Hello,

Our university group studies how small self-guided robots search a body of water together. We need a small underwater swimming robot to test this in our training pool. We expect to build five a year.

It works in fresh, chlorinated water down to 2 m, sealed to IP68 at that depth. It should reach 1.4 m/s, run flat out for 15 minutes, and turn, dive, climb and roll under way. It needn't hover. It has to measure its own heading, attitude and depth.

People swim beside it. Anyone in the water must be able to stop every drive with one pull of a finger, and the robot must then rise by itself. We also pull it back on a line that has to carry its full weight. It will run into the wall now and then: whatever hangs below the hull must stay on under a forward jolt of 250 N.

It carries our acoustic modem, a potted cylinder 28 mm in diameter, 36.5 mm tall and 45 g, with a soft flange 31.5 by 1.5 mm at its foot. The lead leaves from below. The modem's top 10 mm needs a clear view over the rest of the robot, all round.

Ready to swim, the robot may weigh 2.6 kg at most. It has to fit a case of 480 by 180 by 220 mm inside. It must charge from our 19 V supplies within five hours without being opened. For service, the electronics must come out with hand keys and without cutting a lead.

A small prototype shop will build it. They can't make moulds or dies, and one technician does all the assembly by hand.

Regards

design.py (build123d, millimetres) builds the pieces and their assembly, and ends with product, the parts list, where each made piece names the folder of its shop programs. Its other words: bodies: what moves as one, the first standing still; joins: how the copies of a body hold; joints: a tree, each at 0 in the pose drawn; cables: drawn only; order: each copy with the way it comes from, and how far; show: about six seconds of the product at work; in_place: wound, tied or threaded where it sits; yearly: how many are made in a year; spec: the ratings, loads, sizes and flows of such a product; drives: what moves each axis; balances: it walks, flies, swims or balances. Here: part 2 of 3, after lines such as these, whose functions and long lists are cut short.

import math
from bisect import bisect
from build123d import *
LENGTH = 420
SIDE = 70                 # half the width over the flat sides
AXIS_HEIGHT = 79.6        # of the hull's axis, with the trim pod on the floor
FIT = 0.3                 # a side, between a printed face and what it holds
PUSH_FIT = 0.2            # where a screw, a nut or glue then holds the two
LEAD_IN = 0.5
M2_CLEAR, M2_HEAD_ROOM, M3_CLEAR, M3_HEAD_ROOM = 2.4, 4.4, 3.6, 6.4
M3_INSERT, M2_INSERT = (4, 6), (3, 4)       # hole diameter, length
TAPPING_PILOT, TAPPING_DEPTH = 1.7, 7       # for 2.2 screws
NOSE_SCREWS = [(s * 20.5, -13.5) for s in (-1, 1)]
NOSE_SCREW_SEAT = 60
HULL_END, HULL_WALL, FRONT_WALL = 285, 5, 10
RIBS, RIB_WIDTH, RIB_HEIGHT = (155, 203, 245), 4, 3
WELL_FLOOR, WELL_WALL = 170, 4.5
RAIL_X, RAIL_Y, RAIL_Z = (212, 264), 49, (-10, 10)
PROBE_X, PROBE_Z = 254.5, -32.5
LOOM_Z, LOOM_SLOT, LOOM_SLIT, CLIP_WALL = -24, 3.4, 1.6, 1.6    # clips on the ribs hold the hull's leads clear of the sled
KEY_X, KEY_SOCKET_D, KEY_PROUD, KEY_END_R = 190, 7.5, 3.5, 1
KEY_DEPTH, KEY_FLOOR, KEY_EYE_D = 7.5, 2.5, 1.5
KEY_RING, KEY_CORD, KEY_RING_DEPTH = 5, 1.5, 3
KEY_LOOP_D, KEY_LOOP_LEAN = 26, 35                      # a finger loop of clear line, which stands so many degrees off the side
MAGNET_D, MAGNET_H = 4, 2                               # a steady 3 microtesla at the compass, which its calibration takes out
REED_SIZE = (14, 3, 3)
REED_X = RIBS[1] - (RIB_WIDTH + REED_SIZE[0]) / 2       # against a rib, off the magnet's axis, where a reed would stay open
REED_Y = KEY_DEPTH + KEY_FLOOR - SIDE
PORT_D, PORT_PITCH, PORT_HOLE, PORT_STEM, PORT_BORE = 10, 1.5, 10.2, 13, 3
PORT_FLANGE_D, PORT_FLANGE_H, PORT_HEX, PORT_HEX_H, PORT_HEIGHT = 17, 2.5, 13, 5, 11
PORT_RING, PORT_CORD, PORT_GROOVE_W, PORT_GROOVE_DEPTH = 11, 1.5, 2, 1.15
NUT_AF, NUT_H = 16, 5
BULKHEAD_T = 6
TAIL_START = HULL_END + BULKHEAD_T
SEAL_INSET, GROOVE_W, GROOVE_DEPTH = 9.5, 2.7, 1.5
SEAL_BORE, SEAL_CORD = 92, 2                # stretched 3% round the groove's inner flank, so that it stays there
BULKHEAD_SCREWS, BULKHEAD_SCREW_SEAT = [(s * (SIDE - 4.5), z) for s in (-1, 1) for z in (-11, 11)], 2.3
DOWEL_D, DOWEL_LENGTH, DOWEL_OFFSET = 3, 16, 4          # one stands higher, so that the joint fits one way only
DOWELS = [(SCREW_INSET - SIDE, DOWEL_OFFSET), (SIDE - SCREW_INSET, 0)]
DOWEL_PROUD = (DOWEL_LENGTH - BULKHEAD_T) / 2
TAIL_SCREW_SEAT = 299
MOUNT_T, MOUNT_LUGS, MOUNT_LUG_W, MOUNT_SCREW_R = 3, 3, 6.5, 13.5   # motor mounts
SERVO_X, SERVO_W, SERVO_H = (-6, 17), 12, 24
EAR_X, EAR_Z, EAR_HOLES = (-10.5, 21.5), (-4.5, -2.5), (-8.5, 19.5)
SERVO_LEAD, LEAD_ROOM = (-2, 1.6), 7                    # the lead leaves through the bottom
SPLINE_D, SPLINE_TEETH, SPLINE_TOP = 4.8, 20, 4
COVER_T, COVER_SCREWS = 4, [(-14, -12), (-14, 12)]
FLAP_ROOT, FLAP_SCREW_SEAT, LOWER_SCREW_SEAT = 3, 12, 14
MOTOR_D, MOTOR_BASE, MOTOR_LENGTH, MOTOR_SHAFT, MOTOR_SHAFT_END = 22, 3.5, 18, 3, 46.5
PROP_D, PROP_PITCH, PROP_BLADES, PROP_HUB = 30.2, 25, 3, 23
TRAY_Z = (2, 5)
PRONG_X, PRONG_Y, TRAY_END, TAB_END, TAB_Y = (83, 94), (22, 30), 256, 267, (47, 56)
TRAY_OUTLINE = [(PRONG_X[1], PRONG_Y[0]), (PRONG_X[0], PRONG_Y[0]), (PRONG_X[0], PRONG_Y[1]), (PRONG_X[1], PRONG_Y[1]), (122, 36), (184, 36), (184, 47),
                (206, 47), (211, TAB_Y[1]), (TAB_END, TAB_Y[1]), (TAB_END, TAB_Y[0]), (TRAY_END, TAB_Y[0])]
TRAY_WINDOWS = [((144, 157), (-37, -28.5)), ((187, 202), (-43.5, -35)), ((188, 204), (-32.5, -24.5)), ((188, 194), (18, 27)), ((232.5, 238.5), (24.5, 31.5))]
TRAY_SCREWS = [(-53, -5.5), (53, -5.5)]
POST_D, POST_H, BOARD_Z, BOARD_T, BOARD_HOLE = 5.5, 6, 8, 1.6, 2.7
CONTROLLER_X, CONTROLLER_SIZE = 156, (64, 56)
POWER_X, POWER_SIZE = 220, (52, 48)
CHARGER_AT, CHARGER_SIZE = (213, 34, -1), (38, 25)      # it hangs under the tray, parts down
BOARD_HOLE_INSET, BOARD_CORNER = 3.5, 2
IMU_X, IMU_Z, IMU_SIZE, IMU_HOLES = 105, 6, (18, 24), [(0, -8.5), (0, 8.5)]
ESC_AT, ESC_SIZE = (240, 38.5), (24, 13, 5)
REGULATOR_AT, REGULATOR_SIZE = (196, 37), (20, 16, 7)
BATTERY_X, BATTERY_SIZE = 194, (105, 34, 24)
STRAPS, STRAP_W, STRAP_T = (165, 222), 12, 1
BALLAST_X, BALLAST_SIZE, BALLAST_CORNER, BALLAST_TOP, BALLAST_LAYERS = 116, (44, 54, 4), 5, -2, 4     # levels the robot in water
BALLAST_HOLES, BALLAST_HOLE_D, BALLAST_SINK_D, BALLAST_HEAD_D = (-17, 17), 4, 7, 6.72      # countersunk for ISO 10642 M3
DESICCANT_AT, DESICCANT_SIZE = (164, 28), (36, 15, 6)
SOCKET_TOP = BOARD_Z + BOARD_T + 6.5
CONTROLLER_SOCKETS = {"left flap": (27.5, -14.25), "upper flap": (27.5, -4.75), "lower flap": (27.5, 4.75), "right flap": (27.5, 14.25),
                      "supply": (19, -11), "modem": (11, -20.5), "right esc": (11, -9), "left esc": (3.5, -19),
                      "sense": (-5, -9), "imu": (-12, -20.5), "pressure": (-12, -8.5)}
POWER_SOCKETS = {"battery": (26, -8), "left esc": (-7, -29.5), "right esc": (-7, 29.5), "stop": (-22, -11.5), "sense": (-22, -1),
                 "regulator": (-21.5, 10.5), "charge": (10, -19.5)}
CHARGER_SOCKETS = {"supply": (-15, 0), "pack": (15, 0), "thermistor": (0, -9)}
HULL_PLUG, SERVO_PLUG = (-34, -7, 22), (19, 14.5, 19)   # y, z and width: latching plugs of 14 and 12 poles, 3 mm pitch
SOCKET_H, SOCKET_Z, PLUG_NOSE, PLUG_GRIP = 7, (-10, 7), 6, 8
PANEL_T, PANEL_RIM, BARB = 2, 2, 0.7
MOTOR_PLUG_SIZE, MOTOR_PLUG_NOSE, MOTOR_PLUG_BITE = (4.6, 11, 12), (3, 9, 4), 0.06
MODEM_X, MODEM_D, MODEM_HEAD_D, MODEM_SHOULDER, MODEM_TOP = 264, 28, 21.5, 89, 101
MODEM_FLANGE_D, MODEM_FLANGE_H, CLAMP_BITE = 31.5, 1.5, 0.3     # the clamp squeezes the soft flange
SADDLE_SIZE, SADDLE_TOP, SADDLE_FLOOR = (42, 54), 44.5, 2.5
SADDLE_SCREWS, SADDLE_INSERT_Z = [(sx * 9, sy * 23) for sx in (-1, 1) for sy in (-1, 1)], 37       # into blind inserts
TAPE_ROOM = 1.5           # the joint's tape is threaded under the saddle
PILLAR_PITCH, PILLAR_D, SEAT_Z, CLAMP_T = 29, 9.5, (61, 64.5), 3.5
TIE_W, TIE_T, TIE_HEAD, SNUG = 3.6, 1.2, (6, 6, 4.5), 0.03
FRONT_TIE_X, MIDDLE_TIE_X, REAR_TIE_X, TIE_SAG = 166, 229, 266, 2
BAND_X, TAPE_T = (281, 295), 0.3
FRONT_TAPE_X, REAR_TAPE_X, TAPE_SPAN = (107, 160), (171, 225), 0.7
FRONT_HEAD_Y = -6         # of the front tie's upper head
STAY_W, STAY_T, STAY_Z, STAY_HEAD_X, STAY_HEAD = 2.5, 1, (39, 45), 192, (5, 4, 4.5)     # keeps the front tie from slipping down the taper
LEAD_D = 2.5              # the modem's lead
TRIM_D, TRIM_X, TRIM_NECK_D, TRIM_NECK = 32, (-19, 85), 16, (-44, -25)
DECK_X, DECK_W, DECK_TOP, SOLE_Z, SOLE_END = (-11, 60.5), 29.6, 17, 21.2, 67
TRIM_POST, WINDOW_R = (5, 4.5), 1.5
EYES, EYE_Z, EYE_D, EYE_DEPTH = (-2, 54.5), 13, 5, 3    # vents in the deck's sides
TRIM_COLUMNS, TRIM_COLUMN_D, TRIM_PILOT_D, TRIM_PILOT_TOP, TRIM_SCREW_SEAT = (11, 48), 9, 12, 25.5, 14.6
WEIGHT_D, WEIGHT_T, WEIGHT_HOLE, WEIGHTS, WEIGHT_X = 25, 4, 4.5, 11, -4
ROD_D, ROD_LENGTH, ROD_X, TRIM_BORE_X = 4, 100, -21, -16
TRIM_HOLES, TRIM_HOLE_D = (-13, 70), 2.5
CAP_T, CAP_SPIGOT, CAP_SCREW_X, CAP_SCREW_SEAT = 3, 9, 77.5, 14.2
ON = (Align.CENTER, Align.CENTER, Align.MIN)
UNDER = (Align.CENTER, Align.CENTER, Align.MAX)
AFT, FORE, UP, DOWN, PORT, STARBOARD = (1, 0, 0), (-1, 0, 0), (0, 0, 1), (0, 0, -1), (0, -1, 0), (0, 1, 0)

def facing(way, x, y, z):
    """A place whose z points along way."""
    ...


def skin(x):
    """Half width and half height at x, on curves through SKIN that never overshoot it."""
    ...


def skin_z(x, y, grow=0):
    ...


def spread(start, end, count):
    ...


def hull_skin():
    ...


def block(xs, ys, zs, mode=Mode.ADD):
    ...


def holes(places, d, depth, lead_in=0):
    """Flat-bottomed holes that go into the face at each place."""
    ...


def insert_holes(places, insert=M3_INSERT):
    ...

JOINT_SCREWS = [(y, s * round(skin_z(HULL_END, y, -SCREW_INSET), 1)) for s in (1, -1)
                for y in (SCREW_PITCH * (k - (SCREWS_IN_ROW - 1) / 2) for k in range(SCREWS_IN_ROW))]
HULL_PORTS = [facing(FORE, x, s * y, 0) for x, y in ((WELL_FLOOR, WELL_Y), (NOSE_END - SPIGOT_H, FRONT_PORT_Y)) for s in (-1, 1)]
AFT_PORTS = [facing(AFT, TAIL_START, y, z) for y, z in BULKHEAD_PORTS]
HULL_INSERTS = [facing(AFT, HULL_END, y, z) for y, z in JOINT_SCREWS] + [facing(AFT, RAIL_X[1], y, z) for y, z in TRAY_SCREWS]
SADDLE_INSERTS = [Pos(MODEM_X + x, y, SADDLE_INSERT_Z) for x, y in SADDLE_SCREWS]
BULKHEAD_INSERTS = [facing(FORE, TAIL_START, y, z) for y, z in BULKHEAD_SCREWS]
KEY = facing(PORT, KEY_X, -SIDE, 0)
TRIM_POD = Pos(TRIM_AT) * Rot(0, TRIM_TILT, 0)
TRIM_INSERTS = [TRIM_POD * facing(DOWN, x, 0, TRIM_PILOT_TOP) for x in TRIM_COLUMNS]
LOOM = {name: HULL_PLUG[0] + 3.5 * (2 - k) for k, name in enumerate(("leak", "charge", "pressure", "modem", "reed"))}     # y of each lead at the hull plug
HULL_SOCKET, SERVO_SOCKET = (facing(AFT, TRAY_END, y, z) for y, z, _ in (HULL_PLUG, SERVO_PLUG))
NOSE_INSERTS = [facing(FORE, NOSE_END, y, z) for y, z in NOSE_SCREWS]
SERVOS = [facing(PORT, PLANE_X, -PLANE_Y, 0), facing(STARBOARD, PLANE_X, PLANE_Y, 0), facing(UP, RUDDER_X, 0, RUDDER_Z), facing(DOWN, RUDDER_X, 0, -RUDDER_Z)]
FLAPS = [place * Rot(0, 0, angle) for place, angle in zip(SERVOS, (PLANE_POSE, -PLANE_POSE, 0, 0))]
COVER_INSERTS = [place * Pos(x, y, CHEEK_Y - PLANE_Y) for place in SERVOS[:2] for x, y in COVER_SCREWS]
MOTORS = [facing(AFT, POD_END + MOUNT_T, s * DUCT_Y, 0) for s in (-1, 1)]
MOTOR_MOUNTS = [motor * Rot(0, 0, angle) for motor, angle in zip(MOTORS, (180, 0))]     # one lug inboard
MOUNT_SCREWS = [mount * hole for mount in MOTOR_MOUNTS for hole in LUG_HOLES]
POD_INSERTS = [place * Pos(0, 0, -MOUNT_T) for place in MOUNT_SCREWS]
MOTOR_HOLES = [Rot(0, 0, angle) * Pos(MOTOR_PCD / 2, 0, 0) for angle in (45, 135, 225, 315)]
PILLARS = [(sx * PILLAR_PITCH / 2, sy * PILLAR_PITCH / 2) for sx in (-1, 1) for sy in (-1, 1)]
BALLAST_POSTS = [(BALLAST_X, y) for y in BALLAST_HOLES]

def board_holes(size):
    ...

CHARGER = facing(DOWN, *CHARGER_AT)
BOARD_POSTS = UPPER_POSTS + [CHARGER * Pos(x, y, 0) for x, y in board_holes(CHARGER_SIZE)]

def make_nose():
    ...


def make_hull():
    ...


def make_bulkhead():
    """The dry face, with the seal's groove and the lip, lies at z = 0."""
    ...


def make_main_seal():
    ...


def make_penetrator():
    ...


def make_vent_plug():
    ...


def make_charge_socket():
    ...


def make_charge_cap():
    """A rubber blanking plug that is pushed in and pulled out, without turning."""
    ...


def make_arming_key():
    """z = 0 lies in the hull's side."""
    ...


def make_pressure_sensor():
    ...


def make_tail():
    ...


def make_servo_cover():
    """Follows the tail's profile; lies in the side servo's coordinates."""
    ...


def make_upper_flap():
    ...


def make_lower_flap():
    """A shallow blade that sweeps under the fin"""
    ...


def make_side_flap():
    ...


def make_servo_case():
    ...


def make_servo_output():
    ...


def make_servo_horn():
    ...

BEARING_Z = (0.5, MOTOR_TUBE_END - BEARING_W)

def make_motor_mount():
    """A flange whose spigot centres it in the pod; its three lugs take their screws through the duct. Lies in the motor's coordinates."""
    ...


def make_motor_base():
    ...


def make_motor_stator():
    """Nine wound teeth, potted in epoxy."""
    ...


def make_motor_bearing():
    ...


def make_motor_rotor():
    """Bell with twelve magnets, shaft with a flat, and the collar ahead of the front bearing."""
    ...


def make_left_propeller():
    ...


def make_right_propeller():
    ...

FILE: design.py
# ======== Electronics sled

def make_tray():
    with BuildPart() as tray:
        with BuildSketch(Plane.XY.offset(TRAY_Z[0])) as plan:
            Polygon(*[(x, -y) for x, y in TRAY_OUTLINE], *TRAY_OUTLINE[::-1], align=None)
            fillet(plan.vertices().filter_by(lambda corner: corner.X < TRAY_END), 2)
        extrude(amount=TRAY_Z[1] - TRAY_Z[0])
        for s in (-1, 1):       # tabs for the two screws
            block((RAIL_X[1], TAB_END), [s * y for y in TAB_Y], (RAIL_Z[0], TRAY_Z[0]))
        for xs, ys in TRAY_WINDOWS:
            block(xs, ys, TRAY_Z, Mode.SUBTRACT)
        for y, z, wide in (HULL_PLUG, SERVO_PLUG):      # a panel for each socket, braced at both ends
            edge, side = z + math.copysign(SOCKET_H / 2 + PANEL_RIM, z), wide / 2 + BARB + FIT
            block((TRAY_END - PANEL_T, TRAY_END), (y - side - PANEL_RIM, y + side + PANEL_RIM), (edge, sum(TRAY_Z) / 2))
            for s in (-1, 1):
                block((TRAY_END - 4 * PANEL_T, TRAY_END), (y + s * side, y + s * (side + PANEL_RIM)), (z, sum(TRAY_Z) / 2))
            with Locations((TRAY_END, y, z)):
                Box(2 * PANEL_T, wide + 2 * PUSH_FIT, SOCKET_H + 2 * PUSH_FIT, mode=Mode.SUBTRACT)
        with BuildSketch(Plane.XY.offset(BALLAST_TOP)):     # runners for the ballast
            with Locations(*BALLAST_POSTS):
                SlotOverall(BALLAST_SIZE[0] - 4, 9)
        extrude(amount=TRAY_Z[0] - BALLAST_TOP)
        holes([facing(AFT, TAB_END, y, z) for y, z in TRAY_SCREWS], M3_CLEAR, TAB_END - RAIL_X[1])
        insert_holes([facing(DOWN, x, y, BALLAST_TOP) for x, y in BALLAST_POSTS])
        with Locations(*[(BATTERY_X + s * (BATTERY_SIZE[0] / 2 + 1.5), 0, TRAY_Z[0]) for s in (-1, 1)]):
            Box(2, 24, 5, align=UNDER)
        for x in STRAPS:
            xs = (x - STRAP_W / 2 - 0.5, x + STRAP_W / 2 + 0.5)
            block(xs, (-BATTERY_SIZE[1] / 2, BATTERY_SIZE[1] / 2), (TRAY_Z[1] - STRAP_T, TRAY_Z[1]), Mode.SUBTRACT)
            for s in (-1, 1):
                block(xs, (s * BATTERY_SIZE[1] / 2, s * (BATTERY_SIZE[1] / 2 + 2)), TRAY_Z, Mode.SUBTRACT)
        with Locations(*BOARD_POSTS):
            Cylinder(POST_D / 2, POST_H, align=UNDER)
        holes(BOARD_POSTS, TAPPING_PILOT, POST_H)
    return tray.part


def bare_board(size, spots):
    with BuildPart() as board:
        with BuildSketch():
            RectangleRounded(*size, BOARD_CORNER)
            with Locations(*spots):
                Circle(BOARD_HOLE / 2, mode=Mode.SUBTRACT)
        extrude(amount=BOARD_T)
    return board.part


def make_controller_board():
    return bare_board(CONTROLLER_SIZE, board_holes(CONTROLLER_SIZE))


def make_power_board():
    return bare_board(POWER_SIZE, board_holes(POWER_SIZE))


def make_charger_board():
    return bare_board(CHARGER_SIZE, board_holes(CHARGER_SIZE))


def make_inertial_unit():
    with BuildPart() as unit:
        add(bare_board(IMU_SIZE, IMU_HOLES))
        with Locations((-3, 0, BOARD_T)):
            Box(4, 5, 1.1, align=ON)
        with Locations((5.5, 0, BOARD_T)):
            Box(4.5, 7, 3, align=ON)
    return unit.part


def pack(size, radius):
    """A shrink-wrapped or moulded unit that stands on z = 0."""
    with BuildPart() as unit:
        Box(*size, align=ON)
        fillet(unit.edges().filter_by(Axis.X), radius)
    return unit.part


def make_speed_controller():
    with BuildPart() as unit:
        add(pack(ESC_SIZE, 1.5))
        with Locations(facing(AFT, ESC_SIZE[0] / 2, 0, ESC_SIZE[2] / 2)):
            Box(*MOTOR_PLUG_NOSE, align=UNDER, mode=Mode.SUBTRACT)
    return unit.part


def make_motor_plug():
    with BuildPart() as plug:
        Box(*MOTOR_PLUG_SIZE, align=ON)
        fillet(plug.edges().filter_by(Axis.Z), 1.5)
        thick, wide, deep = MOTOR_PLUG_NOSE
        Box(thick + MOTOR_PLUG_BITE, wide + MOTOR_PLUG_BITE, deep, align=UNDER)
    return plug.part


def panel_socket(wide):
    """Its flange bears on the panel at z = 0, and a barb snaps in behind at each end; the catch for the plug's latch is on +x."""
    with BuildPart() as body:
        block((-SOCKET_H / 2, SOCKET_H / 2), (-wide / 2, wide / 2), SOCKET_Z)
        Box(SOCKET_H, wide + 3, 1, align=ON)
        with BuildSketch(Plane.YZ):
            root, tip = wide / 2, wide / 2 + BARB
            Polygon((-tip, -PANEL_T), (-root, -PANEL_T - 4), (root, -PANEL_T - 4), (tip, -PANEL_T), align=None)
        extrude(amount=2, both=True)
        with BuildSketch(Plane.XZ), Locations((SOCKET_H / 2, SOCKET_Z[1] - 3)):
            Polygon((0, 0), (BARB, 0), (0, 2.5), align=None)
        extrude(amount=1.5, both=True)
        with Locations((0, 0, SOCKET_Z[1])):
            Box(SOCKET_H - 2, wide - 2, PLUG_NOSE, align=UNDER, mode=Mode.SUBTRACT)
    return body.part


def latching_plug(wide):
    """z = 0 meets the socket's mouth."""
    with BuildPart() as body:
        Box(SOCKET_H, wide, PLUG_GRIP, align=ON)
        Box(SOCKET_H - 2 - 0.1, wide - 2 - 0.1, PLUG_NOSE - 0.1, align=UNDER)
        with BuildSketch(Plane.XZ), Locations((SOCKET_H / 2, 0)):
            arm, back = BARB + 0.2, BARB + 1.2
            Polygon((0, PLUG_GRIP - 2), (arm, PLUG_GRIP - 2), (arm, -3), (0.1, -3), (0.1, -3.6), (arm, -5.5), (back, -5.5), (back, PLUG_GRIP), (0, PLUG_GRIP), align=None)
        extrude(amount=2, both=True)
    return body.part


def make_regulator():
    return pack(REGULATOR_SIZE, 1.5)


def make_battery():
    return pack(BATTERY_SIZE, 2)


def make_desiccant():
    return pack(DESICCANT_SIZE, 2.5)


def make_reed_switch():
    return pack(REED_SIZE, 0.4)


def make_leak_probe():
    return pack((14, 6, 2.5), 0.5)


def make_battery_strap():
    height = BATTERY_SIZE[2] + TRAY_Z[1] - STRAP_T - TRAY_Z[0]
    with BuildPart() as strap:
        with BuildSketch(Plane.YZ):
            with Locations((0, height / 2)):
                RectangleRounded(BATTERY_SIZE[1] + 2 * STRAP_T, height + 2 * STRAP_T, STRAP_T)
                Rectangle(BATTERY_SIZE[1], height, mode=Mode.SUBTRACT)
        extrude(amount=STRAP_W / 2, both=True)
    return strap.part


def make_ballast_plate():
    with BuildPart() as plate:
        with BuildSketch():
            RectangleRounded(*BALLAST_SIZE[:2], BALLAST_CORNER)
        extrude(amount=BALLAST_SIZE[2])
        holes([(0, y, BALLAST_SIZE[2]) for y in BALLAST_HOLES], BALLAST_HOLE_D, BALLAST_SIZE[2], (BALLAST_SINK_D - BALLAST_HOLE_D) / 2)
    return plate.part


# ======== Ties and tape

def girth_z(x, y, grow, lift):
    """Height of a tie that stands off the skin by lift on the centre line and touches it at the sides."""
    reach = min(SIDE + grow, 0.9 * (skin(x)[0] + grow))
    return skin_z(x, y, grow) + lift * (1 - (y / reach) ** 2)


def girth(x, grow, above=0, below=0):
    """The face inside a line round the hull at x."""
    wide = skin(x)[0] + grow
    reach = min(SIDE + grow, 0.9 * wide)
    ys = [wide * math.sin(t) for t in spread(-math.asin(reach / wide), math.asin(reach / wide), 13)]
    corner = skin_z(x, reach, grow)
    flank = [(reach, z) if wide > SIDE + grow else (wide * math.sqrt(1 - (z / (skin(x)[1] + grow)) ** 2), z) for z in spread(corner, -corner, 7)]
    with BuildSketch(Plane.YZ.offset(x)) as face:
        with BuildLine():
            Spline([(y, girth_z(x, y, grow, above)) for y in ys])
            Spline([(y, -girth_z(x, y, grow, below)) for y in ys])
            Spline(flank)
            Spline([(-y, z) for y, z in flank])
        make_face()
    return face.sketch


def wrap(stations, thickness, above=0, below=0):
    with BuildPart() as band:
        loft([girth(x, SNUG + thickness, above, below) for x in stations])
        loft([girth(x, SNUG, above, below) for x in (stations[0] - 0.1, *stations[1:-1], stations[-1] + 0.1)], mode=Mode.SUBTRACT)
    return band.part


def hull_tie(x, heads, above=0, below=0):
    """Two cable ties joined end to end; heads: (y, 1 above or -1 below, length of the tail, its lean)."""
    with BuildPart() as tie:
        add(wrap((x - TIE_W / 2, x + TIE_W / 2), TIE_T, above, below))
        for y, side, length, lean in heads:
            z, z_next = (girth_z(x, v, SNUG + TIE_T - 0.1, above if side > 0 else below) for v in (y, y + 1))
            with Locations(Plane((x, y, side * z), x_dir=AFT, z_dir=(0, z - z_next, side))):
                Box(*TIE_HEAD, align=ON)
                with Locations((0, 0, TIE_HEAD[2] / 2)):
                    Box(TIE_W, TIE_T, length, align=ON, rotation=(lean, 0, 0))
    return tie.part


def make_front_tie():
    return hull_tie(FRONT_TIE_X, [(-57, -1, 15, 22), (FRONT_HEAD_Y, 1, 16, 0)], below=TIE_SAG)


def make_middle_tie():
    return hull_tie(MIDDLE_TIE_X, [(-46, -1, 16, 15), (46, 1, 12, 0)], below=TIE_SAG)


def make_rear_tie():
    return hull_tie(REAR_TIE_X, [(-6, -1, 17, 25), (-50, 1, 11, 25)], above=SADDLE_FLOOR)


def make_stay():
    """A cable tie round the front tie's head and a pillar of the modem mount."""
    front, pillar = FRONT_TIE_X - TIE_HEAD[0] / 2, Vector(PILLARS[0]) + Vector(MODEM_X, 0)
    rise = math.degrees(math.atan2(STAY_Z[1] - STAY_Z[0], pillar.X - front))
    run = Plane((front, FRONT_HEAD_Y, STAY_Z[0])).rotated((0, -rise, 0))
    with BuildPart() as stay:
        for grow, mode in ((SNUG + STAY_T, Mode.ADD), (SNUG, Mode.SUBTRACT)):
            near, far = TIE_HEAD[1] / 2 + FIT + grow, PILLAR_D / 2 + grow
            with BuildSketch():
                with BuildLine():
                    bight = CenterArc(pillar, far, -100, 180)
                    Polyline(bight @ 1, (front + TIE_HEAD[0], FRONT_HEAD_Y + near), (front - grow, FRONT_HEAD_Y + near), (front - grow, FRONT_HEAD_Y - near), bight @ 0)
                make_face()
            extrude(amount=SEAT_Z[0], dir=UP, mode=mode)
        with Locations(run.location):
            block((-STAY_W, LENGTH), (-SIDE, SIDE), (0, STAY_W), Mode.INTERSECT)
        start, end = Vector(front, FRONT_HEAD_Y - TIE_HEAD[1] / 2, STAY_Z[0]), Vector(pillar.X, pillar.Y - PILLAR_D / 2, STAY_Z[1])
        head = start + (end - start) * (STAY_HEAD_X - front) / (pillar.X - front)
        with Locations(Plane(head, x_dir=end - start, z_dir=run.z_dir).offset(STAY_W / 2)):
            Box(*STAY_HEAD, align=(Align.CENTER, Align.MAX, Align.CENTER))
    return stay.part


def make_joint_tape():
    return wrap(spread(*BAND_X, 3), TAPE_T)


def tape_patch(ends, ridge):
    """Tape on the hull's back; the modem's lead runs under its ridge."""
    with BuildPart() as tape:
        for x in spread(*ends, 5):
            span = TAPE_SPAN * skin(x)[0]
            half = [*spread(0, 10, 9), *spread(12, span, 6)]
            ys = [-y for y in half[:0:-1]] + half
            with BuildSketch(Plane.YZ.offset(x)):
                with BuildLine():
                    under, over = (Spline([(y, skin_z(x, y, grow) + ridge * math.exp(-(y / 4) ** 2)) for y in ys]) for grow in (SNUG, SNUG + TAPE_T))
                    Line(under @ 0, over @ 0)
                    Line(under @ 1, over @ 1)
                make_face()
        loft()
    return tape.part


def make_front_tape():
    return tape_patch(FRONT_TAPE_X, LEAD_D + 0.5)


def make_rear_tape():
    return tape_patch(REAR_TAPE_X, 0)


# ======== Acoustic modem

def make_modem_mount():
    """A saddle with four pillars; built in hull coordinates about the modem's axis."""
    with BuildPart() as mount:
        with BuildSketch(Plane.XY.offset(SADDLE_TOP)):
            RectangleRounded(*SADDLE_SIZE, 4)
        extrude(amount=-12)
        with Locations((-MODEM_X, 0, 0)):
            add(hull_skin(), mode=Mode.SUBTRACT)
        with BuildSketch(Plane.YZ.offset(BAND_X[0] - 1 - MODEM_X)):     # room for the tape
            Ellipse(*(size + TAPE_ROOM for size in skin(BAND_X[0])))
        extrude(amount=SADDLE_SIZE[0], mode=Mode.SUBTRACT)
        with Locations(*[(x, y, SADDLE_TOP) for x, y in PILLARS]):
            Cylinder(PILLAR_D / 2, SEAT_Z[0] - SADDLE_TOP, align=ON)
        with BuildSketch(Plane.XY.offset(SEAT_Z[0])):
            RectangleRounded(PILLAR_PITCH + PILLAR_D + 0.5, PILLAR_PITCH + PILLAR_D + 0.5, PILLAR_D / 2)
        extrude(amount=SEAT_Z[1] - SEAT_Z[0])
        holes([(0, 0, SEAT_Z[1])], MODEM_D / 2 + 2 * FIT, SEAT_Z[1] - SEAT_Z[0], LEAD_IN)
        block((-SADDLE_SIZE[0], 0), (-LEAD_D, LEAD_D), SEAT_Z, Mode.SUBTRACT)      # the lead slips in sideways
        insert_holes([Pos(x, y, SEAT_Z[1]) for x, y in PILLARS])
        holes([(x, y, SADDLE_TOP) for x, y in SADDLE_SCREWS], M3_CLEAR, 12)
        with BuildSketch(Plane.YZ.offset(REAR_TIE_X - MODEM_X)):        # channel for the tie
            with BuildLine():
                reach = SADDLE_SIZE[1] / 2 + 2
                floor = ThreePointArc(*[(y, girth_z(REAR_TIE_X, y, 0, SADDLE_FLOOR)) for y in (-reach, 0, reach)])
                Polyline(floor @ 0, (-reach, SADDLE_TOP + 1), (reach, SADDLE_TOP + 1), floor @ 1)
            make_face()
        extrude(amount=TIE_W / 2 + FIT, both=True, mode=Mode.SUBTRACT)
    return mount.part


def make_modem_clamp():
    with BuildPart() as clamp:
        with BuildSketch():
            RectangleRounded(PILLAR_PITCH + PILLAR_D + 0.5, PILLAR_PITCH + PILLAR_D + 0.5, PILLAR_D / 2)
        extrude(amount=CLAMP_T)
        chamfer(clamp.faces().sort_by(Axis.Z)[-1].edges(), LEAD_IN)
        holes([(0, 0, CLAMP_T)], MODEM_D + 2 * FIT, CLAMP_T)
        holes([facing(DOWN, 0, 0, 0)], MODEM_FLANGE_D + 2 * FIT, MODEM_FLANGE_H - CLAMP_BITE, 0.3)
        holes([(x, y, CLAMP_T) for x, y in PILLARS], M3_CLEAR, CLAMP_T)
    return clamp.part


def make_modem():
    with BuildPart() as modem:
        Cylinder(MODEM_D / 2, MODEM_SHOULDER - SEAT_Z[1] + 1, align=ON)
        chamfer(modem.edges().sort_by(Axis.Z)[-1], 2)
        Cylinder(MODEM_HEAD_D / 2, MODEM_TOP - SEAT_Z[1], align=ON)
        fillet(modem.edges().sort_by(Axis.Z)[-1], 1.5)
        Cylinder(MODEM_FLANGE_D / 2, MODEM_FLANGE_H, align=ON)
        Cylinder(MODEM_D / 4, SEAT_Z[1] - SEAT_Z[0], align=UNDER)
    return modem.part


# ======== Trim pod

TRIM_SCREWS = [facing(DOWN, x, 0, TRIM_SCREW_SEAT) for x in TRIM_COLUMNS]
CAP_X = TRIM_X[1] - CAP_T
CAP_SCREWS = [facing((0, s, 0), CAP_SCREW_X, s * CAP_SCREW_SEAT, 0) for s in (-1, 1)]
CAP_INSERTS = [place * Pos(0, 0, WEIGHT_D / 2 - CAP_SCREW_SEAT) for place in CAP_SCREWS]


def make_trim_pod():
    window_z, window_h = (DECK_TOP + SOLE_Z) / 2, SOLE_Z - DECK_TOP
    with BuildPart() as cradle:
        block(DECK_X, (-DECK_W / 2, DECK_W / 2), (0, TRIM_PILOT_TOP))
        block((DECK_X[1], SOLE_END), (-DECK_W / 2, DECK_W / 2), (SOLE_Z, TRIM_PILOT_TOP))
        with BuildSketch(Plane.XZ), Locations((sum(DECK_X) / 2, window_z)):
            RectangleRounded(DECK_X[1] - DECK_X[0] - 2 * TRIM_POST[0], window_h, WINDOW_R)
        extrude(amount=DECK_W, both=True, mode=Mode.SUBTRACT)
        with BuildSketch(Plane.YZ), Locations((0, window_z)):
            RectangleRounded(DECK_W - 2 * TRIM_POST[1], window_h, WINDOW_R)
        extrude(amount=SOLE_END, both=True, mode=Mode.SUBTRACT)
        channels = [wrap((x - TIE_W / 2 - FIT, x + TIE_W / 2 + FIT), 2 * TIE_T, below=TIE_SAG) for x in (FRONT_TIE_X, MIDDLE_TIE_X)]
        with Locations(TRIM_POD.inverse()):
            add([hull_skin(), *channels], mode=Mode.SUBTRACT)
    with BuildPart() as pod:
        with BuildSketch() as profile:
            Polygon((TRIM_NECK[0], 0), (CAP_X, 0), (CAP_X, TRIM_D / 2), (TRIM_X[0], TRIM_D / 2), *[(x, TRIM_NECK_D / 2) for x in TRIM_NECK[::-1]], align=None)
            fillet(profile.vertices().filter_by(lambda corner: corner.X < 0 < corner.Y), 3)
        revolve(axis=Axis.X)
        add(cradle.part)
        with Locations(*[(x, 0, TRIM_PILOT_TOP) for x in TRIM_COLUMNS]):
            Cylinder(TRIM_PILOT_D / 2, TRIM_PILOT_TOP - SOLE_Z, align=UNDER)
            Cylinder(TRIM_COLUMN_D / 2, TRIM_PILOT_TOP - DECK_TOP, align=UNDER)
        chamfer(pod.faces().group_by(Axis.Z)[-1].edges(), 0.3)
        fillet(pod.edges().filter_by(GeomType.CIRCLE).filter_by(lambda edge: math.isclose(edge.radius, TRIM_COLUMN_D / 2)), 1)
        # the screws and their key go in through the floor, before the weights
        holes([(x, 0, TRIM_PILOT_TOP) for x in TRIM_COLUMNS], M3_CLEAR, TRIM_PILOT_TOP)
        with Locations(*TRIM_SCREWS):
            Cylinder(M3_HEAD_ROOM / 2, TRIM_D, align=ON, mode=Mode.SUBTRACT)
        eyes = [facing((0, s, 0), x, s * DECK_W / 2, EYE_Z) for x in EYES for s in (-1, 1)]
        holes(eyes, EYE_D, EYE_DEPTH)
        holes(eyes[::2], TRIM_HOLE_D, DECK_W)
        holes([facing(AFT, CAP_X, 0, 0)], WEIGHT_D + 2 * FIT, CAP_X - TRIM_BORE_X, LEAD_IN)
        holes([facing(AFT, TRIM_BORE_X, 0, 0)], ROD_D + 2 * PUSH_FIT, TRIM_BORE_X - ROD_X, 1)
        holes([facing(way, x, 0, 0) for x in TRIM_HOLES for way in (UP, DOWN)], TRIM_HOLE_D, TRIM_D)
        holes(CAP_SCREWS, M2_CLEAR, CAP_SCREW_SEAT)
        with Locations(*CAP_SCREWS):
            Cylinder(M2_HEAD_ROOM / 2, TRIM_D / 2 - CAP_SCREW_SEAT, align=ON, mode=Mode.SUBTRACT)
    return pod.part


def make_trim_cap():
    """Shuts the rod in; lies in the pod's coordinates."""
    with BuildPart() as cap:
        with Locations(facing(AFT, CAP_X, 0, 0)):
            Cylinder(TRIM_D / 2, CAP_T, align=ON)
            Cylinder(WEIGHT_D / 2 + FIT - PUSH_FIT / 2, CAP_SPIGOT, align=UNDER)
        fillet(cap.edges().sort_by(Axis.X)[-1], 1.5)
        chamfer(cap.edges().sort_by(Axis.X)[0], LEAD_IN)
        holes([facing(FORE, CAP_X - CAP_SPIGOT, 0, 0)], ROD_D + 2 * PUSH_FIT, ROD_X + ROD_LENGTH + PUSH_FIT - CAP_X + CAP_SPIGOT, 1)
        insert_holes([place * Pos(0, 0, PUSH_FIT) for place in CAP_INSERTS], M2_INSERT)
    return cap.part


def make_trim_weight():
    with BuildPart() as disc:
        Cylinder(WEIGHT_D / 2, WEIGHT_T, align=ON)
        holes([(0, 0, WEIGHT_T)], WEIGHT_HOLE, WEIGHT_T)
    return disc.part


def make_trim_rod():
    with BuildPart() as rod:
        Cylinder(ROD_D / 2, ROD_LENGTH, align=UNDER)
        chamfer(rod.edges().sort_by(Axis.Z)[0], 0.12 * ROD_D)
    return rod.part


# ======== Standard parts

def screw(d, length, head_d, head_h, key, top_d=None):
    """A socket screw; top_d: the flat of a button head."""
    with BuildPart() as part:
        if top_d:
            Cone(head_d / 2, top_d / 2, head_h, align=ON)
        else:
            Cylinder(head_d / 2, head_h, align=ON)
        Cylinder(d / 2, length, align=UNDER)
        chamfer(part.edges().sort_by(Axis.Z)[0], 0.12 * d)
        with BuildSketch(Plane.XY.offset(head_h)):
            RegularPolygon(key / 2, 6, major_radius=False)
        extrude(amount=-0.55 * head_h, mode=Mode.SUBTRACT)
    return part.part


def cap_screw(d, length):
    return screw(d, length, *{2: (3.8, 2, 1.5), 3: (5.5, 3, 2.5)}[d])


def make_ballast_screw():
    with BuildPart() as part:
        Cone(1.5, BALLAST_HEAD_D / 2, BALLAST_HEAD_D / 2 - 1.5, align=UNDER)
        Cylinder(1.5, 20, align=UNDER)
        with BuildSketch():
            RegularPolygon(1, 6, major_radius=False)
        extrude(amount=-1.3, mode=Mode.SUBTRACT)
    return part.part


def tapping_screw(length):
    with BuildPart() as part:
        with BuildSketch(Plane.XZ):
            Polygon((0, -length), (0.2, -length), (1.1, 1.8 - length), (1.1, 0), (2.1, 0), (2.1, 1.1), (1.4, 1.8), (0, 1.8), align=None)
        revolve(axis=Axis.Z)
        with Locations((0, 0, 1.8)), PolarLocations(0, 2, angular_range=180):
            Box(2.2, 0.5, 1, align=UNDER, mode=Mode.SUBTRACT)
    return part.part


def threaded_insert(thread, size):
    with BuildPart() as part:
        Cylinder(size[0] / 2, size[1], align=UNDER)
        holes([(0, 0, 0)], thread, size[1])
    return part.part


def nut(thread, flats, height, collar=0):
    with BuildPart() as part:
        with BuildSketch():
            RegularPolygon(flats / 2, 6, major_radius=False)
        extrude(amount=height)
        if collar:
            Cylinder(flats / 2 - 0.15, height + collar, align=ON)
        holes([(0, 0, height + collar)], thread, height + collar)
    return part.part


def pin(d, length, edge):
    with BuildPart() as part:
        Cylinder(d / 2, length, align=ON)
        chamfer(part.edges().filter_by(GeomType.CIRCLE), edge)
    return part.part


def o_ring(bore, cord):
    with BuildPart() as ring:
        Torus((bore + cord) / 2, cord / 2)
    return ring.part


QUARTER_TURN = Rot(0, 0, -90)       # the stern points toward -y
AFLOAT = Pos(0, LENGTH / 2, AXIS_HEIGHT) * QUARTER_TURN
BULKHEAD = Plane.YZ.offset(HULL_END).location
TURNED_OVER = Rot(180, 0, 0)

if __name__ == "__main__":
    m3_insert, m2_insert, tapping = threaded_insert(3, M3_INSERT), threaded_insert(2, M2_INSERT), tapping_screw(6.5)
    m3x20, m3x16, m3x8, m2x6, m2x12 = cap_screw(3, 20), cap_screw(3, 16), cap_screw(3, 8), cap_screw(2, 6), cap_screw(2, 12)
    m2x8, countersunk, button, long_button = cap_screw(2, 8), make_ballast_screw(), screw(3, 8, 5.7, 1.65, 2, 3), screw(3, 12, 5.7, 1.65, 2, 3)
    dowel, port_nut, lock_nut = pin(DOWEL_D, DOWEL_LENGTH, 0.3), nut(PORT_D, NUT_AF, NUT_H), nut(3, 5.5, 2.4, 1.6)
    penetrator, port_seal = make_penetrator(), o_ring(PORT_RING, PORT_CORD)
    servo_case, servo_output, horn, cover, side_flap = make_servo_case(), make_servo_output(), make_servo_horn(), make_servo_cover(), make_side_flap()
    motor_base, stator, bearing, rotor = make_motor_base(), make_motor_stator(), make_motor_bearing(), make_motor_rotor()
    motor_mount, servo_screw, pod_screw = make_motor_mount(), tapping_screw(8), screw(3, 16, 5.7, 1.65, 2, 3)
    esc, strap, ballast = make_speed_controller(), make_battery_strap(), make_ballast_plate()
    motor_plug, weight, trim_nut = make_motor_plug(), make_trim_weight(), nut(ROD_D, 7, 3.2, 1.8)
    ballast_seat = BALLAST_TOP - BALLAST_LAYERS * BALLAST_SIZE[2] + (BALLAST_SINK_D - BALLAST_HEAD_D) / 2
    battery_z = TRAY_Z[0] - BATTERY_SIZE[2]
    assembly = Compound(children=[
        AFLOAT * make_hull(),  # Hull-1
        AFLOAT * make_nose(),  # Nose-1
        AFLOAT * make_tail(),  # Tail-1
        AFLOAT * BULKHEAD * make_bulkhead(),  # Bulkhead-1

        AFLOAT * BULKHEAD * Pos(0, 0, GROOVE_DEPTH - SEAL_CORD / 2) * make_main_seal(),  # Main seal-1
        *[AFLOAT * place * m3_insert for place in HULL_INSERTS + NOSE_INSERTS + SADDLE_INSERTS],  # Hull insert
        *[AFLOAT * facing(AFT, HULL_END - DOWEL_PROUD, y, z) * dowel for y, z in DOWELS],  # Dowel
        *[AFLOAT * place * m2_insert for place in BULKHEAD_INSERTS],  # Bulkhead insert
        *[AFLOAT * facing(FORE, HULL_END + BULKHEAD_SCREW_SEAT, y, z) * m2x8 for y, z in BULKHEAD_SCREWS],  # Bulkhead screw
        *[AFLOAT * facing(AFT, TAIL_SCREW_SEAT, y, z) * m3x20 for y, z in JOINT_SCREWS],  # Tail screw
        *[AFLOAT * facing(FORE, NOSE_SCREW_SEAT, y, z) * m3x16 for y, z in NOSE_SCREWS],  # Nose screw
        *[AFLOAT * place * penetrator for place in AFT_PORTS + HULL_PORTS[:1]],  # Penetrator
        AFLOAT * HULL_PORTS[1] * make_charge_socket(),  # Charge socket-1
        AFLOAT * HULL_PORTS[1] * Pos(0, 0, PORT_HEIGHT) * make_charge_cap(),  # Charge cap-1
        AFLOAT * HULL_PORTS[2] * make_pressure_sensor(),  # Pressure sensor-1
        AFLOAT * HULL_PORTS[3] * make_vent_plug(),  # Vent plug-1
        *[AFLOAT * place * Pos(0, 0, PORT_GROOVE_DEPTH / 2) * port_seal for place in AFT_PORTS + HULL_PORTS],  # Port seal
        *[AFLOAT * place * Pos(0, 0, -BULKHEAD_T) * TURNED_OVER * port_nut for place in AFT_PORTS],  # Port nut
        AFLOAT * KEY * make_arming_key(),  # Arming key-1
        AFLOAT * KEY * Pos(0, 0, PUSH_FIT - KEY_DEPTH) * pin(MAGNET_D, MAGNET_H, 0.2),  # Arming magnet-1
        AFLOAT * KEY * Pos(0, 0, -KEY_RING_DEPTH) * o_ring(KEY_RING, KEY_CORD),  # Key ring-1
        AFLOAT * facing(STARBOARD, REED_X, REED_Y, 0) * make_reed_switch(),  # Reed switch-1
        AFLOAT * Pos(PROBE_X, 0, PROBE_Z) * make_leak_probe(),  # Leak probe-1

        *[AFLOAT * place * servo_case for place in SERVOS],  # Servo case
        *[AFLOAT * place * servo_output for place in FLAPS],  # Servo output
        *[AFLOAT * place * horn for place in FLAPS],  # Servo horn
        *[AFLOAT * place * Pos(x, 0, EAR_Z[1]) * servo_screw for place in SERVOS for x in EAR_HOLES],  # Servo screw
        *[AFLOAT * place * cover for place in SERVOS[:2]],  # Servo cover
        *[AFLOAT * place * m2_insert for place in COVER_INSERTS],  # Cover insert
        *[AFLOAT * place * Pos(0, 0, COVER_T / 2) * m2x6 for place in COVER_INSERTS],  # Cover screw
        *[AFLOAT * place * side_flap for place in FLAPS[:2]],  # Side flap
        AFLOAT * FLAPS[2] * make_upper_flap(),  # Upper flap-1
        AFLOAT * FLAPS[3] * make_lower_flap(),  # Lower flap-1
        *[AFLOAT * place * Pos(0, 0, FLAP_SCREW_SEAT) * m2x12 for place in FLAPS[:3]],  # Flap screw
        AFLOAT * FLAPS[3] * Pos(0, 0, LOWER_SCREW_SEAT) * cap_screw(2, 14),  # Lower flap screw-1

        *[AFLOAT * place * motor_mount for place in MOTOR_MOUNTS],  # Motor mount
        *[AFLOAT * place * m2_insert for place in POD_INSERTS],  # Pod insert
        *[AFLOAT * place * m2x8 for place in MOUNT_SCREWS],  # Mount screw
        *[AFLOAT * place * motor_base for place in MOTORS],  # Motor base
        *[AFLOAT * place * stator for place in MOTORS],  # Motor stator
        *[AFLOAT * place * Pos(0, 0, z) * bearing for place in MOTORS for z in BEARING_Z],  # Motor bearing
        *[AFLOAT * place * rotor for place in MOTORS],  # Motor rotor
        *[AFLOAT * place * hole * Pos(0, 0, -MOUNT_T) * TURNED_OVER * m2x6 for place in MOTORS for hole in MOTOR_HOLES],  # Motor screw
        AFLOAT * MOTORS[0] * Pos(0, 0, MOTOR_LENGTH) * make_left_propeller(),  # Left propeller-1
        AFLOAT * MOTORS[1] * Pos(0, 0, MOTOR_LENGTH) * make_right_propeller(),  # Right propeller-1
        *[AFLOAT * place * Pos(0, 0, MOTOR_LENGTH + PROP_HUB) * lock_nut for place in MOTORS],  # Propeller nut

        AFLOAT * make_tray(),  # Tray-1
        *[AFLOAT * facing(AFT, TAB_END, y, z) * m3x8 for y, z in TRAY_SCREWS],  # Tray screw
        AFLOAT * Pos(CONTROLLER_X, 0, BOARD_Z) * make_controller_board(),  # Controller board-1
        AFLOAT * Pos(POWER_X, 0, BOARD_Z) * make_power_board(),  # Power board-1
        AFLOAT * CHARGER * make_charger_board(),  # Charger board-1
        AFLOAT * Pos(IMU_X, 0, IMU_Z) * make_inertial_unit(),  # Inertial unit-1
        *[AFLOAT * post * Pos(0, 0, BOARD_T) * tapping for post in BOARD_POSTS],  # Board screw
        *[AFLOAT * Pos(ESC_AT[0], s * ESC_AT[1], TRAY_Z[1]) * esc for s in (-1, 1)],  # Speed controller
        *[AFLOAT * facing(AFT, ESC_AT[0] + ESC_SIZE[0] / 2, s * ESC_AT[1], TRAY_Z[1] + ESC_SIZE[2] / 2) * motor_plug for s in (-1, 1)],  # Motor plug
        AFLOAT * HULL_SOCKET * panel_socket(HULL_PLUG[2]),  # Hull socket-1
        AFLOAT * HULL_SOCKET * Pos(0, 0, SOCKET_Z[1]) * latching_plug(HULL_PLUG[2]),  # Hull plug-1
        AFLOAT * SERVO_SOCKET * panel_socket(SERVO_PLUG[2]),  # Servo socket-1
        AFLOAT * SERVO_SOCKET * Pos(0, 0, SOCKET_Z[1]) * latching_plug(SERVO_PLUG[2]),  # Servo plug-1
        AFLOAT * Pos(*REGULATOR_AT, TRAY_Z[1]) * make_regulator(),  # Regulator-1
        AFLOAT * Pos(BATTERY_X, 0, battery_z) * make_battery(),  # Battery-1
        *[AFLOAT * Pos(x, 0, battery_z) * strap for x in STRAPS],  # Battery strap
        AFLOAT * facing(DOWN, *DESICCANT_AT, TRAY_Z[0]) * make_desiccant(),  # Desiccant-1
        *[AFLOAT * facing(DOWN, x, y, BALLAST_TOP) * m3_insert for x, y in BALLAST_POSTS],  # Tray insert
        *[AFLOAT * facing(DOWN, BALLAST_X, 0, BALLAST_TOP - k * BALLAST_SIZE[2]) * ballast for k in range(BALLAST_LAYERS)],  # Ballast plate
        *[AFLOAT * facing(DOWN, x, y, ballast_seat) * countersunk for x, y in BALLAST_POSTS],  # Ballast screw

        AFLOAT * Pos(MODEM_X, 0, 0) * make_modem_mount(),  # Modem mount-1
        *[AFLOAT * Pos(MODEM_X + x, y, SADDLE_TOP) * long_button for x, y in SADDLE_SCREWS],  # Saddle screw
        AFLOAT * Pos(MODEM_X, 0, SEAT_Z[1]) * make_modem(),  # Modem-1
        AFLOAT * Pos(MODEM_X, 0, SEAT_Z[1]) * make_modem_clamp(),  # Modem clamp-1
        *[AFLOAT * Pos(MODEM_X + x, y, SEAT_Z[1]) * m3_insert for x, y in PILLARS],  # Mount insert
        *[AFLOAT * Pos(MODEM_X + x, y, SEAT_Z[1] + CLAMP_T) * button for x, y in PILLARS],  # Clamp screw

        AFLOAT * make_joint_tape(),  # Joint tape-1
        AFLOAT * make_front_tape(),  # Front tape-1
        AFLOAT * make_rear_tape(),  # Rear tape-1
        AFLOAT * make_front_tie(),  # Front tie-1
        AFLOAT * make_middle_tie(),  # Middle tie-1
        AFLOAT * make_rear_tie(),  # Rear tie-1
        AFLOAT * make_stay(),  # Stay-1
        AFLOAT * TRIM_POD * make_trim_pod(),  # Trim pod-1
        *[AFLOAT * place * m3_insert for place in TRIM_INSERTS],  # Trim insert
        *[AFLOAT * TRIM_POD * place * pod_screw for place in TRIM_SCREWS],  # Trim screw
        AFLOAT * TRIM_POD * make_trim_cap(),  # Trim cap-1
        *[AFLOAT * TRIM_POD * place * m2_insert for place in CAP_INSERTS],  # Cap insert
        *[AFLOAT * TRIM_POD * place * m2x6 for place in CAP_SCREWS],  # Cap screw
        AFLOAT * TRIM_POD * facing(AFT, ROD_X + ROD_LENGTH, 0, 0) * make_trim_rod(),  # Trim rod-1
        *[AFLOAT * TRIM_POD * facing(AFT, WEIGHT_X + k * WEIGHT_T, 0, 0) * weight for k in range(WEIGHTS)],  # Trim weight
        *[AFLOAT * TRIM_POD * facing(way, x, 0, 0) * trim_nut for way, x in ((FORE, WEIGHT_X), (AFT, WEIGHT_X + WEIGHTS * WEIGHT_T))],  # Trim nut
    ])


# ======== Product

def afloat(x, y, z):
    """A point of the hull, in the product's frame."""
    return [round(v, 3) for v in (AFLOAT * Pos(x, y, z)).position]


def heading(way):
    """A direction or a move of the hull, in the product's frame."""
    return [round(v, 4) for v in (QUARTER_TURN * Pos(way)).position]


def lead(d, colours, *corners, radius=7):
    """A bundle of cores, one of each colour, along straights between corners that are rounded to the radius."""
    points = [Vector(afloat(*corner)) for corner in corners]
    ways = [(b - a).normalized() for a, b in zip(points, points[1:])]
    across = Plane(points[0], z_dir=ways[0]).x_dir
    spine = [(points[0], ways[0], across)]
    for corner, before, after in zip(points[1:], ways, ways[1:]):
        turn = before.get_angle(after)
        run = radius * math.tan(math.radians(turn) / 2)
        spine.append((corner - before * run, before, across))
        across = across.rotate(Axis((0, 0, 0), before.cross(after)), turn)
        spine.append((corner + after * run, after, across))
    spine.append((points[-1], ways[-1], across))
    lay = d / 2 / math.sin(math.pi / len(colours)) if len(colours) > 1 else 0
    return [{"d": d, "finish": f"{colour} plastic",
             "through": [["hull", [round(v, 2) for v in at + lay * side.rotate(Axis((0, 0, 0), way), 360 * k / len(colours))], [round(v, 3) for v in way]]
                         for at, way, side in spine]} for k, colour in enumerate(colours)]


def socket(name, height, board=CONTROLLER_SOCKETS, at=CONTROLLER_X):
    """The last two corners of a cable that comes down into an upright socket."""
    x, y = board[name]
    return (at + x, y, height), (at + x, y, SOCKET_TOP)


def power_socket(name, height):
    return socket(name, height, POWER_SOCKETS, POWER_X)


def charger_socket(name):
    """The last two corners of a cable that comes up into a socket of the charger."""
    x, y, z = (CHARGER * Pos(*CHARGER_SOCKETS[name], SOCKET_TOP - BOARD_Z)).position
    return (x, y, z - 6), (x, y, z)


def stop_socket(side):
    """The reed switch's pair of pins (-1) or the leak probe's (1)."""
    return [(x, y + 2 * side, z) for x, y, z in power_socket("stop", LOW_LANE)]


def key_loop(out, up):
    """A point of the finger loop, from the key's eye."""
    lean = math.radians(KEY_LOOP_LEAN)
    return KEY_X + out * math.cos(lean), -SIDE - KEY_EYE_D - out * math.sin(lean), up


def servo_lead(servo, run):
    """The first corners of a servo's lead: out of its bottom, and so far forward."""
    x, y = SERVO_LEAD
    return [tuple((servo * Pos(u, y, -SERVO_H - drop)).position) for u, drop in ((x, 0), (x, LEAD_ROOM - 2.5), (x - run, LEAD_ROOM - 2.5))]


def to_hull_plug(name):
    """The last corners of a hull lead: up from the floor, and round into the plug from astern."""
    y, z = LOOM[name], HULL_PLUG[1]
    return (RIBS[-1] + 12, y, LOOM_Z), (PLUG_BACK - 3, y, z - 10), (PLUG_TURN, y, z - 10), (PLUG_TURN, y, z), (PLUG_BACK, y, z)


def to_servo_plug(name):
    return [(x, SERVO_LANES[name], SERVO_PLUG[1]) for x in (PLUG_TURN, PLUG_BACK)]


def from_hull_socket(name, x):
    """The first corners of a lead that runs forward under the tray."""
    return (SOCKET_FRONT, LOOM[name], HULL_PLUG[1]), (x, LOOM[name], HULL_PLUG[1])


def on_skin(x, degrees, grow):
    """A point that stands off the skin, so many degrees to port of the hull's back."""
    wide, high = skin(x)
    return x, -(wide + grow) * math.sin(math.radians(degrees)), (high + grow) * math.cos(math.radians(degrees))


def copies(name, *numbers):
    return [f"{name}-{k}" for k in numbers]


def first(name, count):
    return copies(name, *range(1, count + 1))


def put(names, way=UP, travel=30):
    return {"put": names, "from": heading(way), "travel": travel}


def put_along(names, *moves):
    return {"put": names, "path": [heading(move) for move in moves]}


def thread(male, d, pitch, start, end, x=0, y=0):
    return {"male": male, "d": d, "pitch": pitch, "from": [x, y, start], "to": [x, y, end]}


def printed(folder, finish):
    return {"folder": folder, "material": "PA12", "finish": finish}


def bought(name, material, finish, grams, **more):
    return {"bought": name, "material": material, "finish": finish, "grams": grams, **more}


def stainless(name, finish="stainless steel"):
    return {"bought": name, "material": "stainless steel 316", "finish": finish}


GREY, BLACK, PALE, GREEN, BLUE = "#35565c plastic", "#121316 plastic", "#b4dcd8 plastic", "#4fdcae plastic", "#2f55d8 plastic"
MOTOR = "flooded brushless outrunner motor 1808, 1000 KV, 11.1 V 30 W, potted stator, long shaft"
SERVO = "waterproof micro servo 23 x 12, 5 V, 0.3 N m, metal gears 250:1"
HULL_TIE = "cable ties 3.6 x 250, nylon, two end to end, trimmed"
PORT_THREAD = [thread(True, PORT_D, PORT_PITCH, 0, -PORT_STEM)]
FLAP_NAMES = ["left flap", "right flap", "upper flap", "lower flap"]
FLAP_COPIES = ["Side flap-1", "Side flap-2", "Upper flap-1", "Lower flap-1"]
FLAP_SCREWS = first("Flap screw", 3) + ["Lower flap screw-1"]
FLAP_WAYS = [PORT, STARBOARD, UP, DOWN]
PROP_NAMES, PROP_COPIES = ["left propeller", "right propeller"], ["Left propeller-1", "Right propeller-1"]
OVERHEAD, LOW_LANE = 23.3, 19.6         # heights at which the leads run over the boards; they pass the hull's opening with the sled
STEM_END, PORT_MOUTH = TAIL_START - PORT_STEM, TAIL_START + PORT_HEIGHT
SOCKET_FRONT, PLUG_BACK, MOTOR_PLUG_BACK = TRAY_END + SOCKET_Z[0], TRAY_END + SOCKET_Z[1] + PLUG_GRIP, ESC_AT[0] + ESC_SIZE[0] / 2 + MOTOR_PLUG_SIZE[2]
PLUG_TURN, WELL_STEM_END = PLUG_BACK + 4.2, WELL_FLOOR + PORT_STEM
SERVO_LANES = {name: SERVO_PLUG[0] + y for name, y in zip(FLAP_NAMES, (-7.5, 7.5, -4, 4))}      # y of each lead at the servo plug
LINE_KNOT = (MODEM_X + PILLAR_PITCH / 2 + PILLAR_D / 2, PILLAR_PITCH / 2, 60)
POD_AFT, POD_UP = Plane(TRIM_POD).x_dir, Plane(TRIM_POD).z_dir
INSERT_COPIES = first("Hull insert", len(HULL_INSERTS + NOSE_INSERTS + SADDLE_INSERTS))
HULL_FITTINGS = ["Penetrator-7", "Charge socket-1", "Pressure sensor-1", "Vent plug-1"]
ALLEY_X, ALLEY_Z = 191, TRAY_Z[1] + 1.5       # between the two boards, where the charging lead crosses the tray
ESC_Z, PLUG_Z, PLUG_DEPTH = TRAY_Z[1] + ESC_SIZE[2] / 2, BOARD_Z + BOARD_T + 2.5, 6.5
SERVO_CORES, POWER_CORES, DATA_CORES = ("brown", "red", "orange"), ("red", "black"), ("red", "black", "green", "white")
MODEM_CORES = ("white", "#9fd8b0", "#d8d0a0", "#9fd0e0")

product = {
    "name": "Underwater swimming robot, pool prototype",
    "yearly": 5,
    "balances": True,       # it swims
    "pieces": {
        "Hull": {**printed("hull", GREY), "threads": [
            {"male": False, "d": PORT_D, "pitch": PORT_PITCH, "from": list(port.position), "to": list((port * Pos(0, 0, -PORT_STEM)).position)} for port in HULL_PORTS]},
        "Nose": printed("nose", GREY),
        "Tail": printed("tail", GREY),
        "Side flap": printed("side_flap", GREY),
        "Upper flap": printed("upper_flap", GREY),
        "Lower flap": printed("lower_flap", GREY),
        "Servo cover": printed("servo_cover", PALE),
        "Left propeller": printed("left_propeller", BLACK),
        "Right propeller": printed("right_propeller", BLACK),
        "Motor mount": printed("motor_mount", BLACK),
        "Tray": printed("tray", "white plastic"),
        "Modem mount": printed("modem_mount", BLACK),
        "Modem clamp": printed("modem_clamp", BLACK),
        "Trim pod": printed("trim_pod", GREEN),
        "Trim cap": printed("trim_cap", GREEN),
        "Arming key": {"folder": "arming_key", "material": "PA12", "finish": PALE},
        "Bulkhead": {"folder": "bulkhead", "material": "acetal (POM)", "finish": BLACK},
        "Ballast plate": {"folder": "ballast_plate", "material": "stainless steel 316", "finish": "stainless steel"},
        "Trim weight": {"folder": "trim_weight", "material": "stainless steel 316", "finish": "stainless steel"},
        "Controller board": {"folder": "controller_board", "material": "FR4", "finish": "green plastic"},
        "Power board": {"folder": "power_board", "material": "FR4", "finish": "green plastic"},
        "Charger board": {"folder": "charger_board", "material": "FR4", "finish": "green plastic"},
        "Motor base": bought(MOTOR, "aluminium 6061-T6", "black paint", 4,
                             threads=[thread(False, 2, 0.4, 0, MOTOR_BASE, hole.position.X, hole.position.Y) for hole in MOTOR_HOLES]),
        "Motor stator": bought(MOTOR, "copper", "copper", 10),
        "Motor bearing": bought(MOTOR, "stainless steel 420", "stainless steel", 0.3),
        "Motor rotor": bought(MOTOR, "stainless steel 420", "black paint", 12,
                              threads=[thread(True, MOTOR_SHAFT, 0.5, MOTOR_SHAFT_END, MOTOR_LENGTH + PROP_HUB - 2)]),
        "Servo case": bought(SERVO, "PA6-GF30", BLUE, 19),
        "Servo output": bought(SERVO, "stainless steel 303", "stainless steel", 1, threads=[thread(False, 2, 0.4, SPLINE_TOP, SPLINE_TOP - 6)]),
        "Servo horn": bought("servo horn, single arm, 20 teeth", "PA6-GF30", "white plastic", 0.3),
        "Battery": bought("lithium-polymer pack 3S 11.1 V 2200 mAh with protection and balancing board, XT30 plug and 10 k thermistor on a PH plug", "PVC", "#2a2d33 plastic", 185),
        "Battery strap": bought("hook-and-loop strap 12 x 160", "fabric", "red fabric", 1.5, flexible=True),
        "Speed controller": bought("reversible sensorless brushless speed controller 3S 20 A, current limit set to 3.2 A, with XT30 plug and MR30 socket", "FR4", BLACK, 7),
        "Motor plug": bought("motor plug MR30, three poles 15 A, keyed", "PA6", "yellow plastic", 1),
        "Hull socket": bought("panel socket, 14 poles, 3 mm pitch, 5 A, keyed", "PA6", BLACK, 2.5),
        "Hull plug": bought("latching plug, 14 poles, 3 mm pitch, 5 A, keyed", "PA6", BLACK, 2),
        "Servo socket": bought("panel socket, 12 poles, 3 mm pitch, 5 A, keyed", "PA6", BLACK, 2.2),
        "Servo plug": bought("latching plug, 12 poles, 3 mm pitch, 5 A, keyed", "PA6", BLACK, 1.8),
        "Regulator": bought("step-down regulator module 5 V 5 A", "FR4", "#1f6b3a plastic", 5),
        "Inertial unit": bought("9-axis inertial unit and compass module, I2C 3.3 V", "FR4", "#5a2a8c plastic", 2.5),
        "Reed switch": bought("reed switch, moulded, normally open 0.5 A", "PBT-GF30", BLACK, 0.5),
        "Leak probe": bought("leak probe, sponge-tipped, two contacts", "FR4", "yellow plastic", 0.5),
        "Desiccant": bought("silica gel sachet 3 g", "paper", "white plastic", 3),
        "Modem": bought("acoustic modem, potted, 28 mm, 5 V 1 W, UART", "TPU", BLACK, 45),
        "Penetrator": bought("cable penetrator M10, potted with epoxy after fitting", "aluminium 6061-T6", "#b02020 paint", 6.5, threads=PORT_THREAD),
        "Charge socket": bought("wet-mate bulkhead socket M10, push-pull, keyed, two poles 5 A", "aluminium 6061-T6", "black paint", 7, threads=PORT_THREAD),
        "Charge cap": bought("push-fit blanking plug with pull tab, for the wet-mate socket", "rubber CR", "black rubber", 5),
        "Vent plug": bought("pressure relief valve and test plug M10, opens at 0.5 bar", "aluminium 6061-T6", "black paint", 7, threads=PORT_THREAD),
        "Pressure sensor": bought("pressure and temperature sensor M10, 2 bar, gel-protected, I2C 3.3 V", "aluminium 6061-T6", "#b02020 paint", 7, threads=PORT_THREAD),
        "Main seal": bought(f"O-ring {SEAL_BORE} x {SEAL_CORD} NBR 70", "rubber NBR", "black rubber", 1.2),
        "Port seal": {"bought": "ORING 11x1.5", "material": "rubber NBR"},
        "Port nut": {"bought": "ISO4035 M10", "material": "aluminium 6061-T6", "finish": "anodised aluminium"},
        "Key ring": {"bought": "ORING 5x1.5", "material": "rubber NBR"},
        "Arming magnet": {"bought": "MAGNET 4x2"},
        "Joint tape": bought("vinyl tape 14 mm, two turns", "PVC", "#3038d0 plastic", 2, flexible=True),
        "Front tape": bought("waterproof tape, patch", "PVC", "#2a8cf0 plastic", 1.5, flexible=True),
        "Rear tape": bought("waterproof tape, wide patch", "PVC", "#2a8cf0 plastic", 2, flexible=True),
        "Front tie": bought(HULL_TIE + ", front", "PA6", BLACK, 2, flexible=True),
        "Middle tie": bought(HULL_TIE + ", middle", "PA6", BLACK, 2.3, flexible=True),
        "Rear tie": bought(HULL_TIE + ", rear", "PA6", BLACK, 2.3, flexible=True),
        "Stay": bought("cable tie 2.5 x 250, nylon, trimmed", "PA6", BLACK, 0.7, flexible=True),
        "Hull insert": {"bought": "INSERT M3x6"},
        "Tray insert": {"bought": "INSERT M3x6"},
        "Mount insert": {"bought": "INSERT M3x6"},
        "Trim insert": {"bought": "INSERT M3x6"},
        "Pod insert": {"bought": "INSERT M2x4"},
        "Cover insert": {"bought": "INSERT M2x4"},
        "Bulkhead insert": {"bought": "INSERT M2x4"},
        "Cap insert": {"bought": "INSERT M2x4"},
        "Dowel": stainless("ISO2338 3x16"),
        "Tail screw": stainless("ISO4762 M3x20"),
        "Bulkhead screw": stainless("ISO4762 M2x8"),
        "Nose screw": stainless("ISO4762 M3x16"),
        "Ballast screw": stainless("ISO10642 M3x20"),
        "Tray screw": stainless("ISO4762 M3x8"),
        "Clamp screw": stainless("ISO7380 M3x8"),
        "Saddle screw": stainless("ISO7380 M3x12", "blackened steel"),
        "Cap screw": stainless("ISO4762 M2x6"),
        "Trim rod": stainless("ROD M4x100"),
        "Trim nut": stainless("ISO10511 M4"),
        # Trim, mount, motor and flap screws go in with thread lock
        "Trim screw": stainless("ISO7380 M3x16"),
        "Mount screw": stainless("ISO4762 M2x8"),
        "Motor screw": stainless("ISO4762 M2x6"),
        "Flap screw": stainless("ISO4762 M2x12"),
        "Lower flap screw": stainless("ISO4762 M2x14", "blackened steel"),
        "Cover screw": stainless("ISO4762 M2x6"),
        "Servo screw": stainless("TAPPING 2.2x8"),
        "Board screw": stainless("TAPPING 2.2x6.5"),
        "Propeller nut": stainless("ISO10511 M3", "blackened steel"),
    },
    "bodies": {
        "hull": ["Hull-1"],
        **{name: [FLAP_COPIES[k], FLAP_SCREWS[k], f"Servo horn-{k + 1}", f"Servo output-{k + 1}"] for k, name in enumerate(FLAP_NAMES)},
        **{name: [PROP_COPIES[k], f"Motor rotor-{k + 1}", f"Propeller nut-{k + 1}"] for k, name in enumerate(PROP_NAMES)},
    },
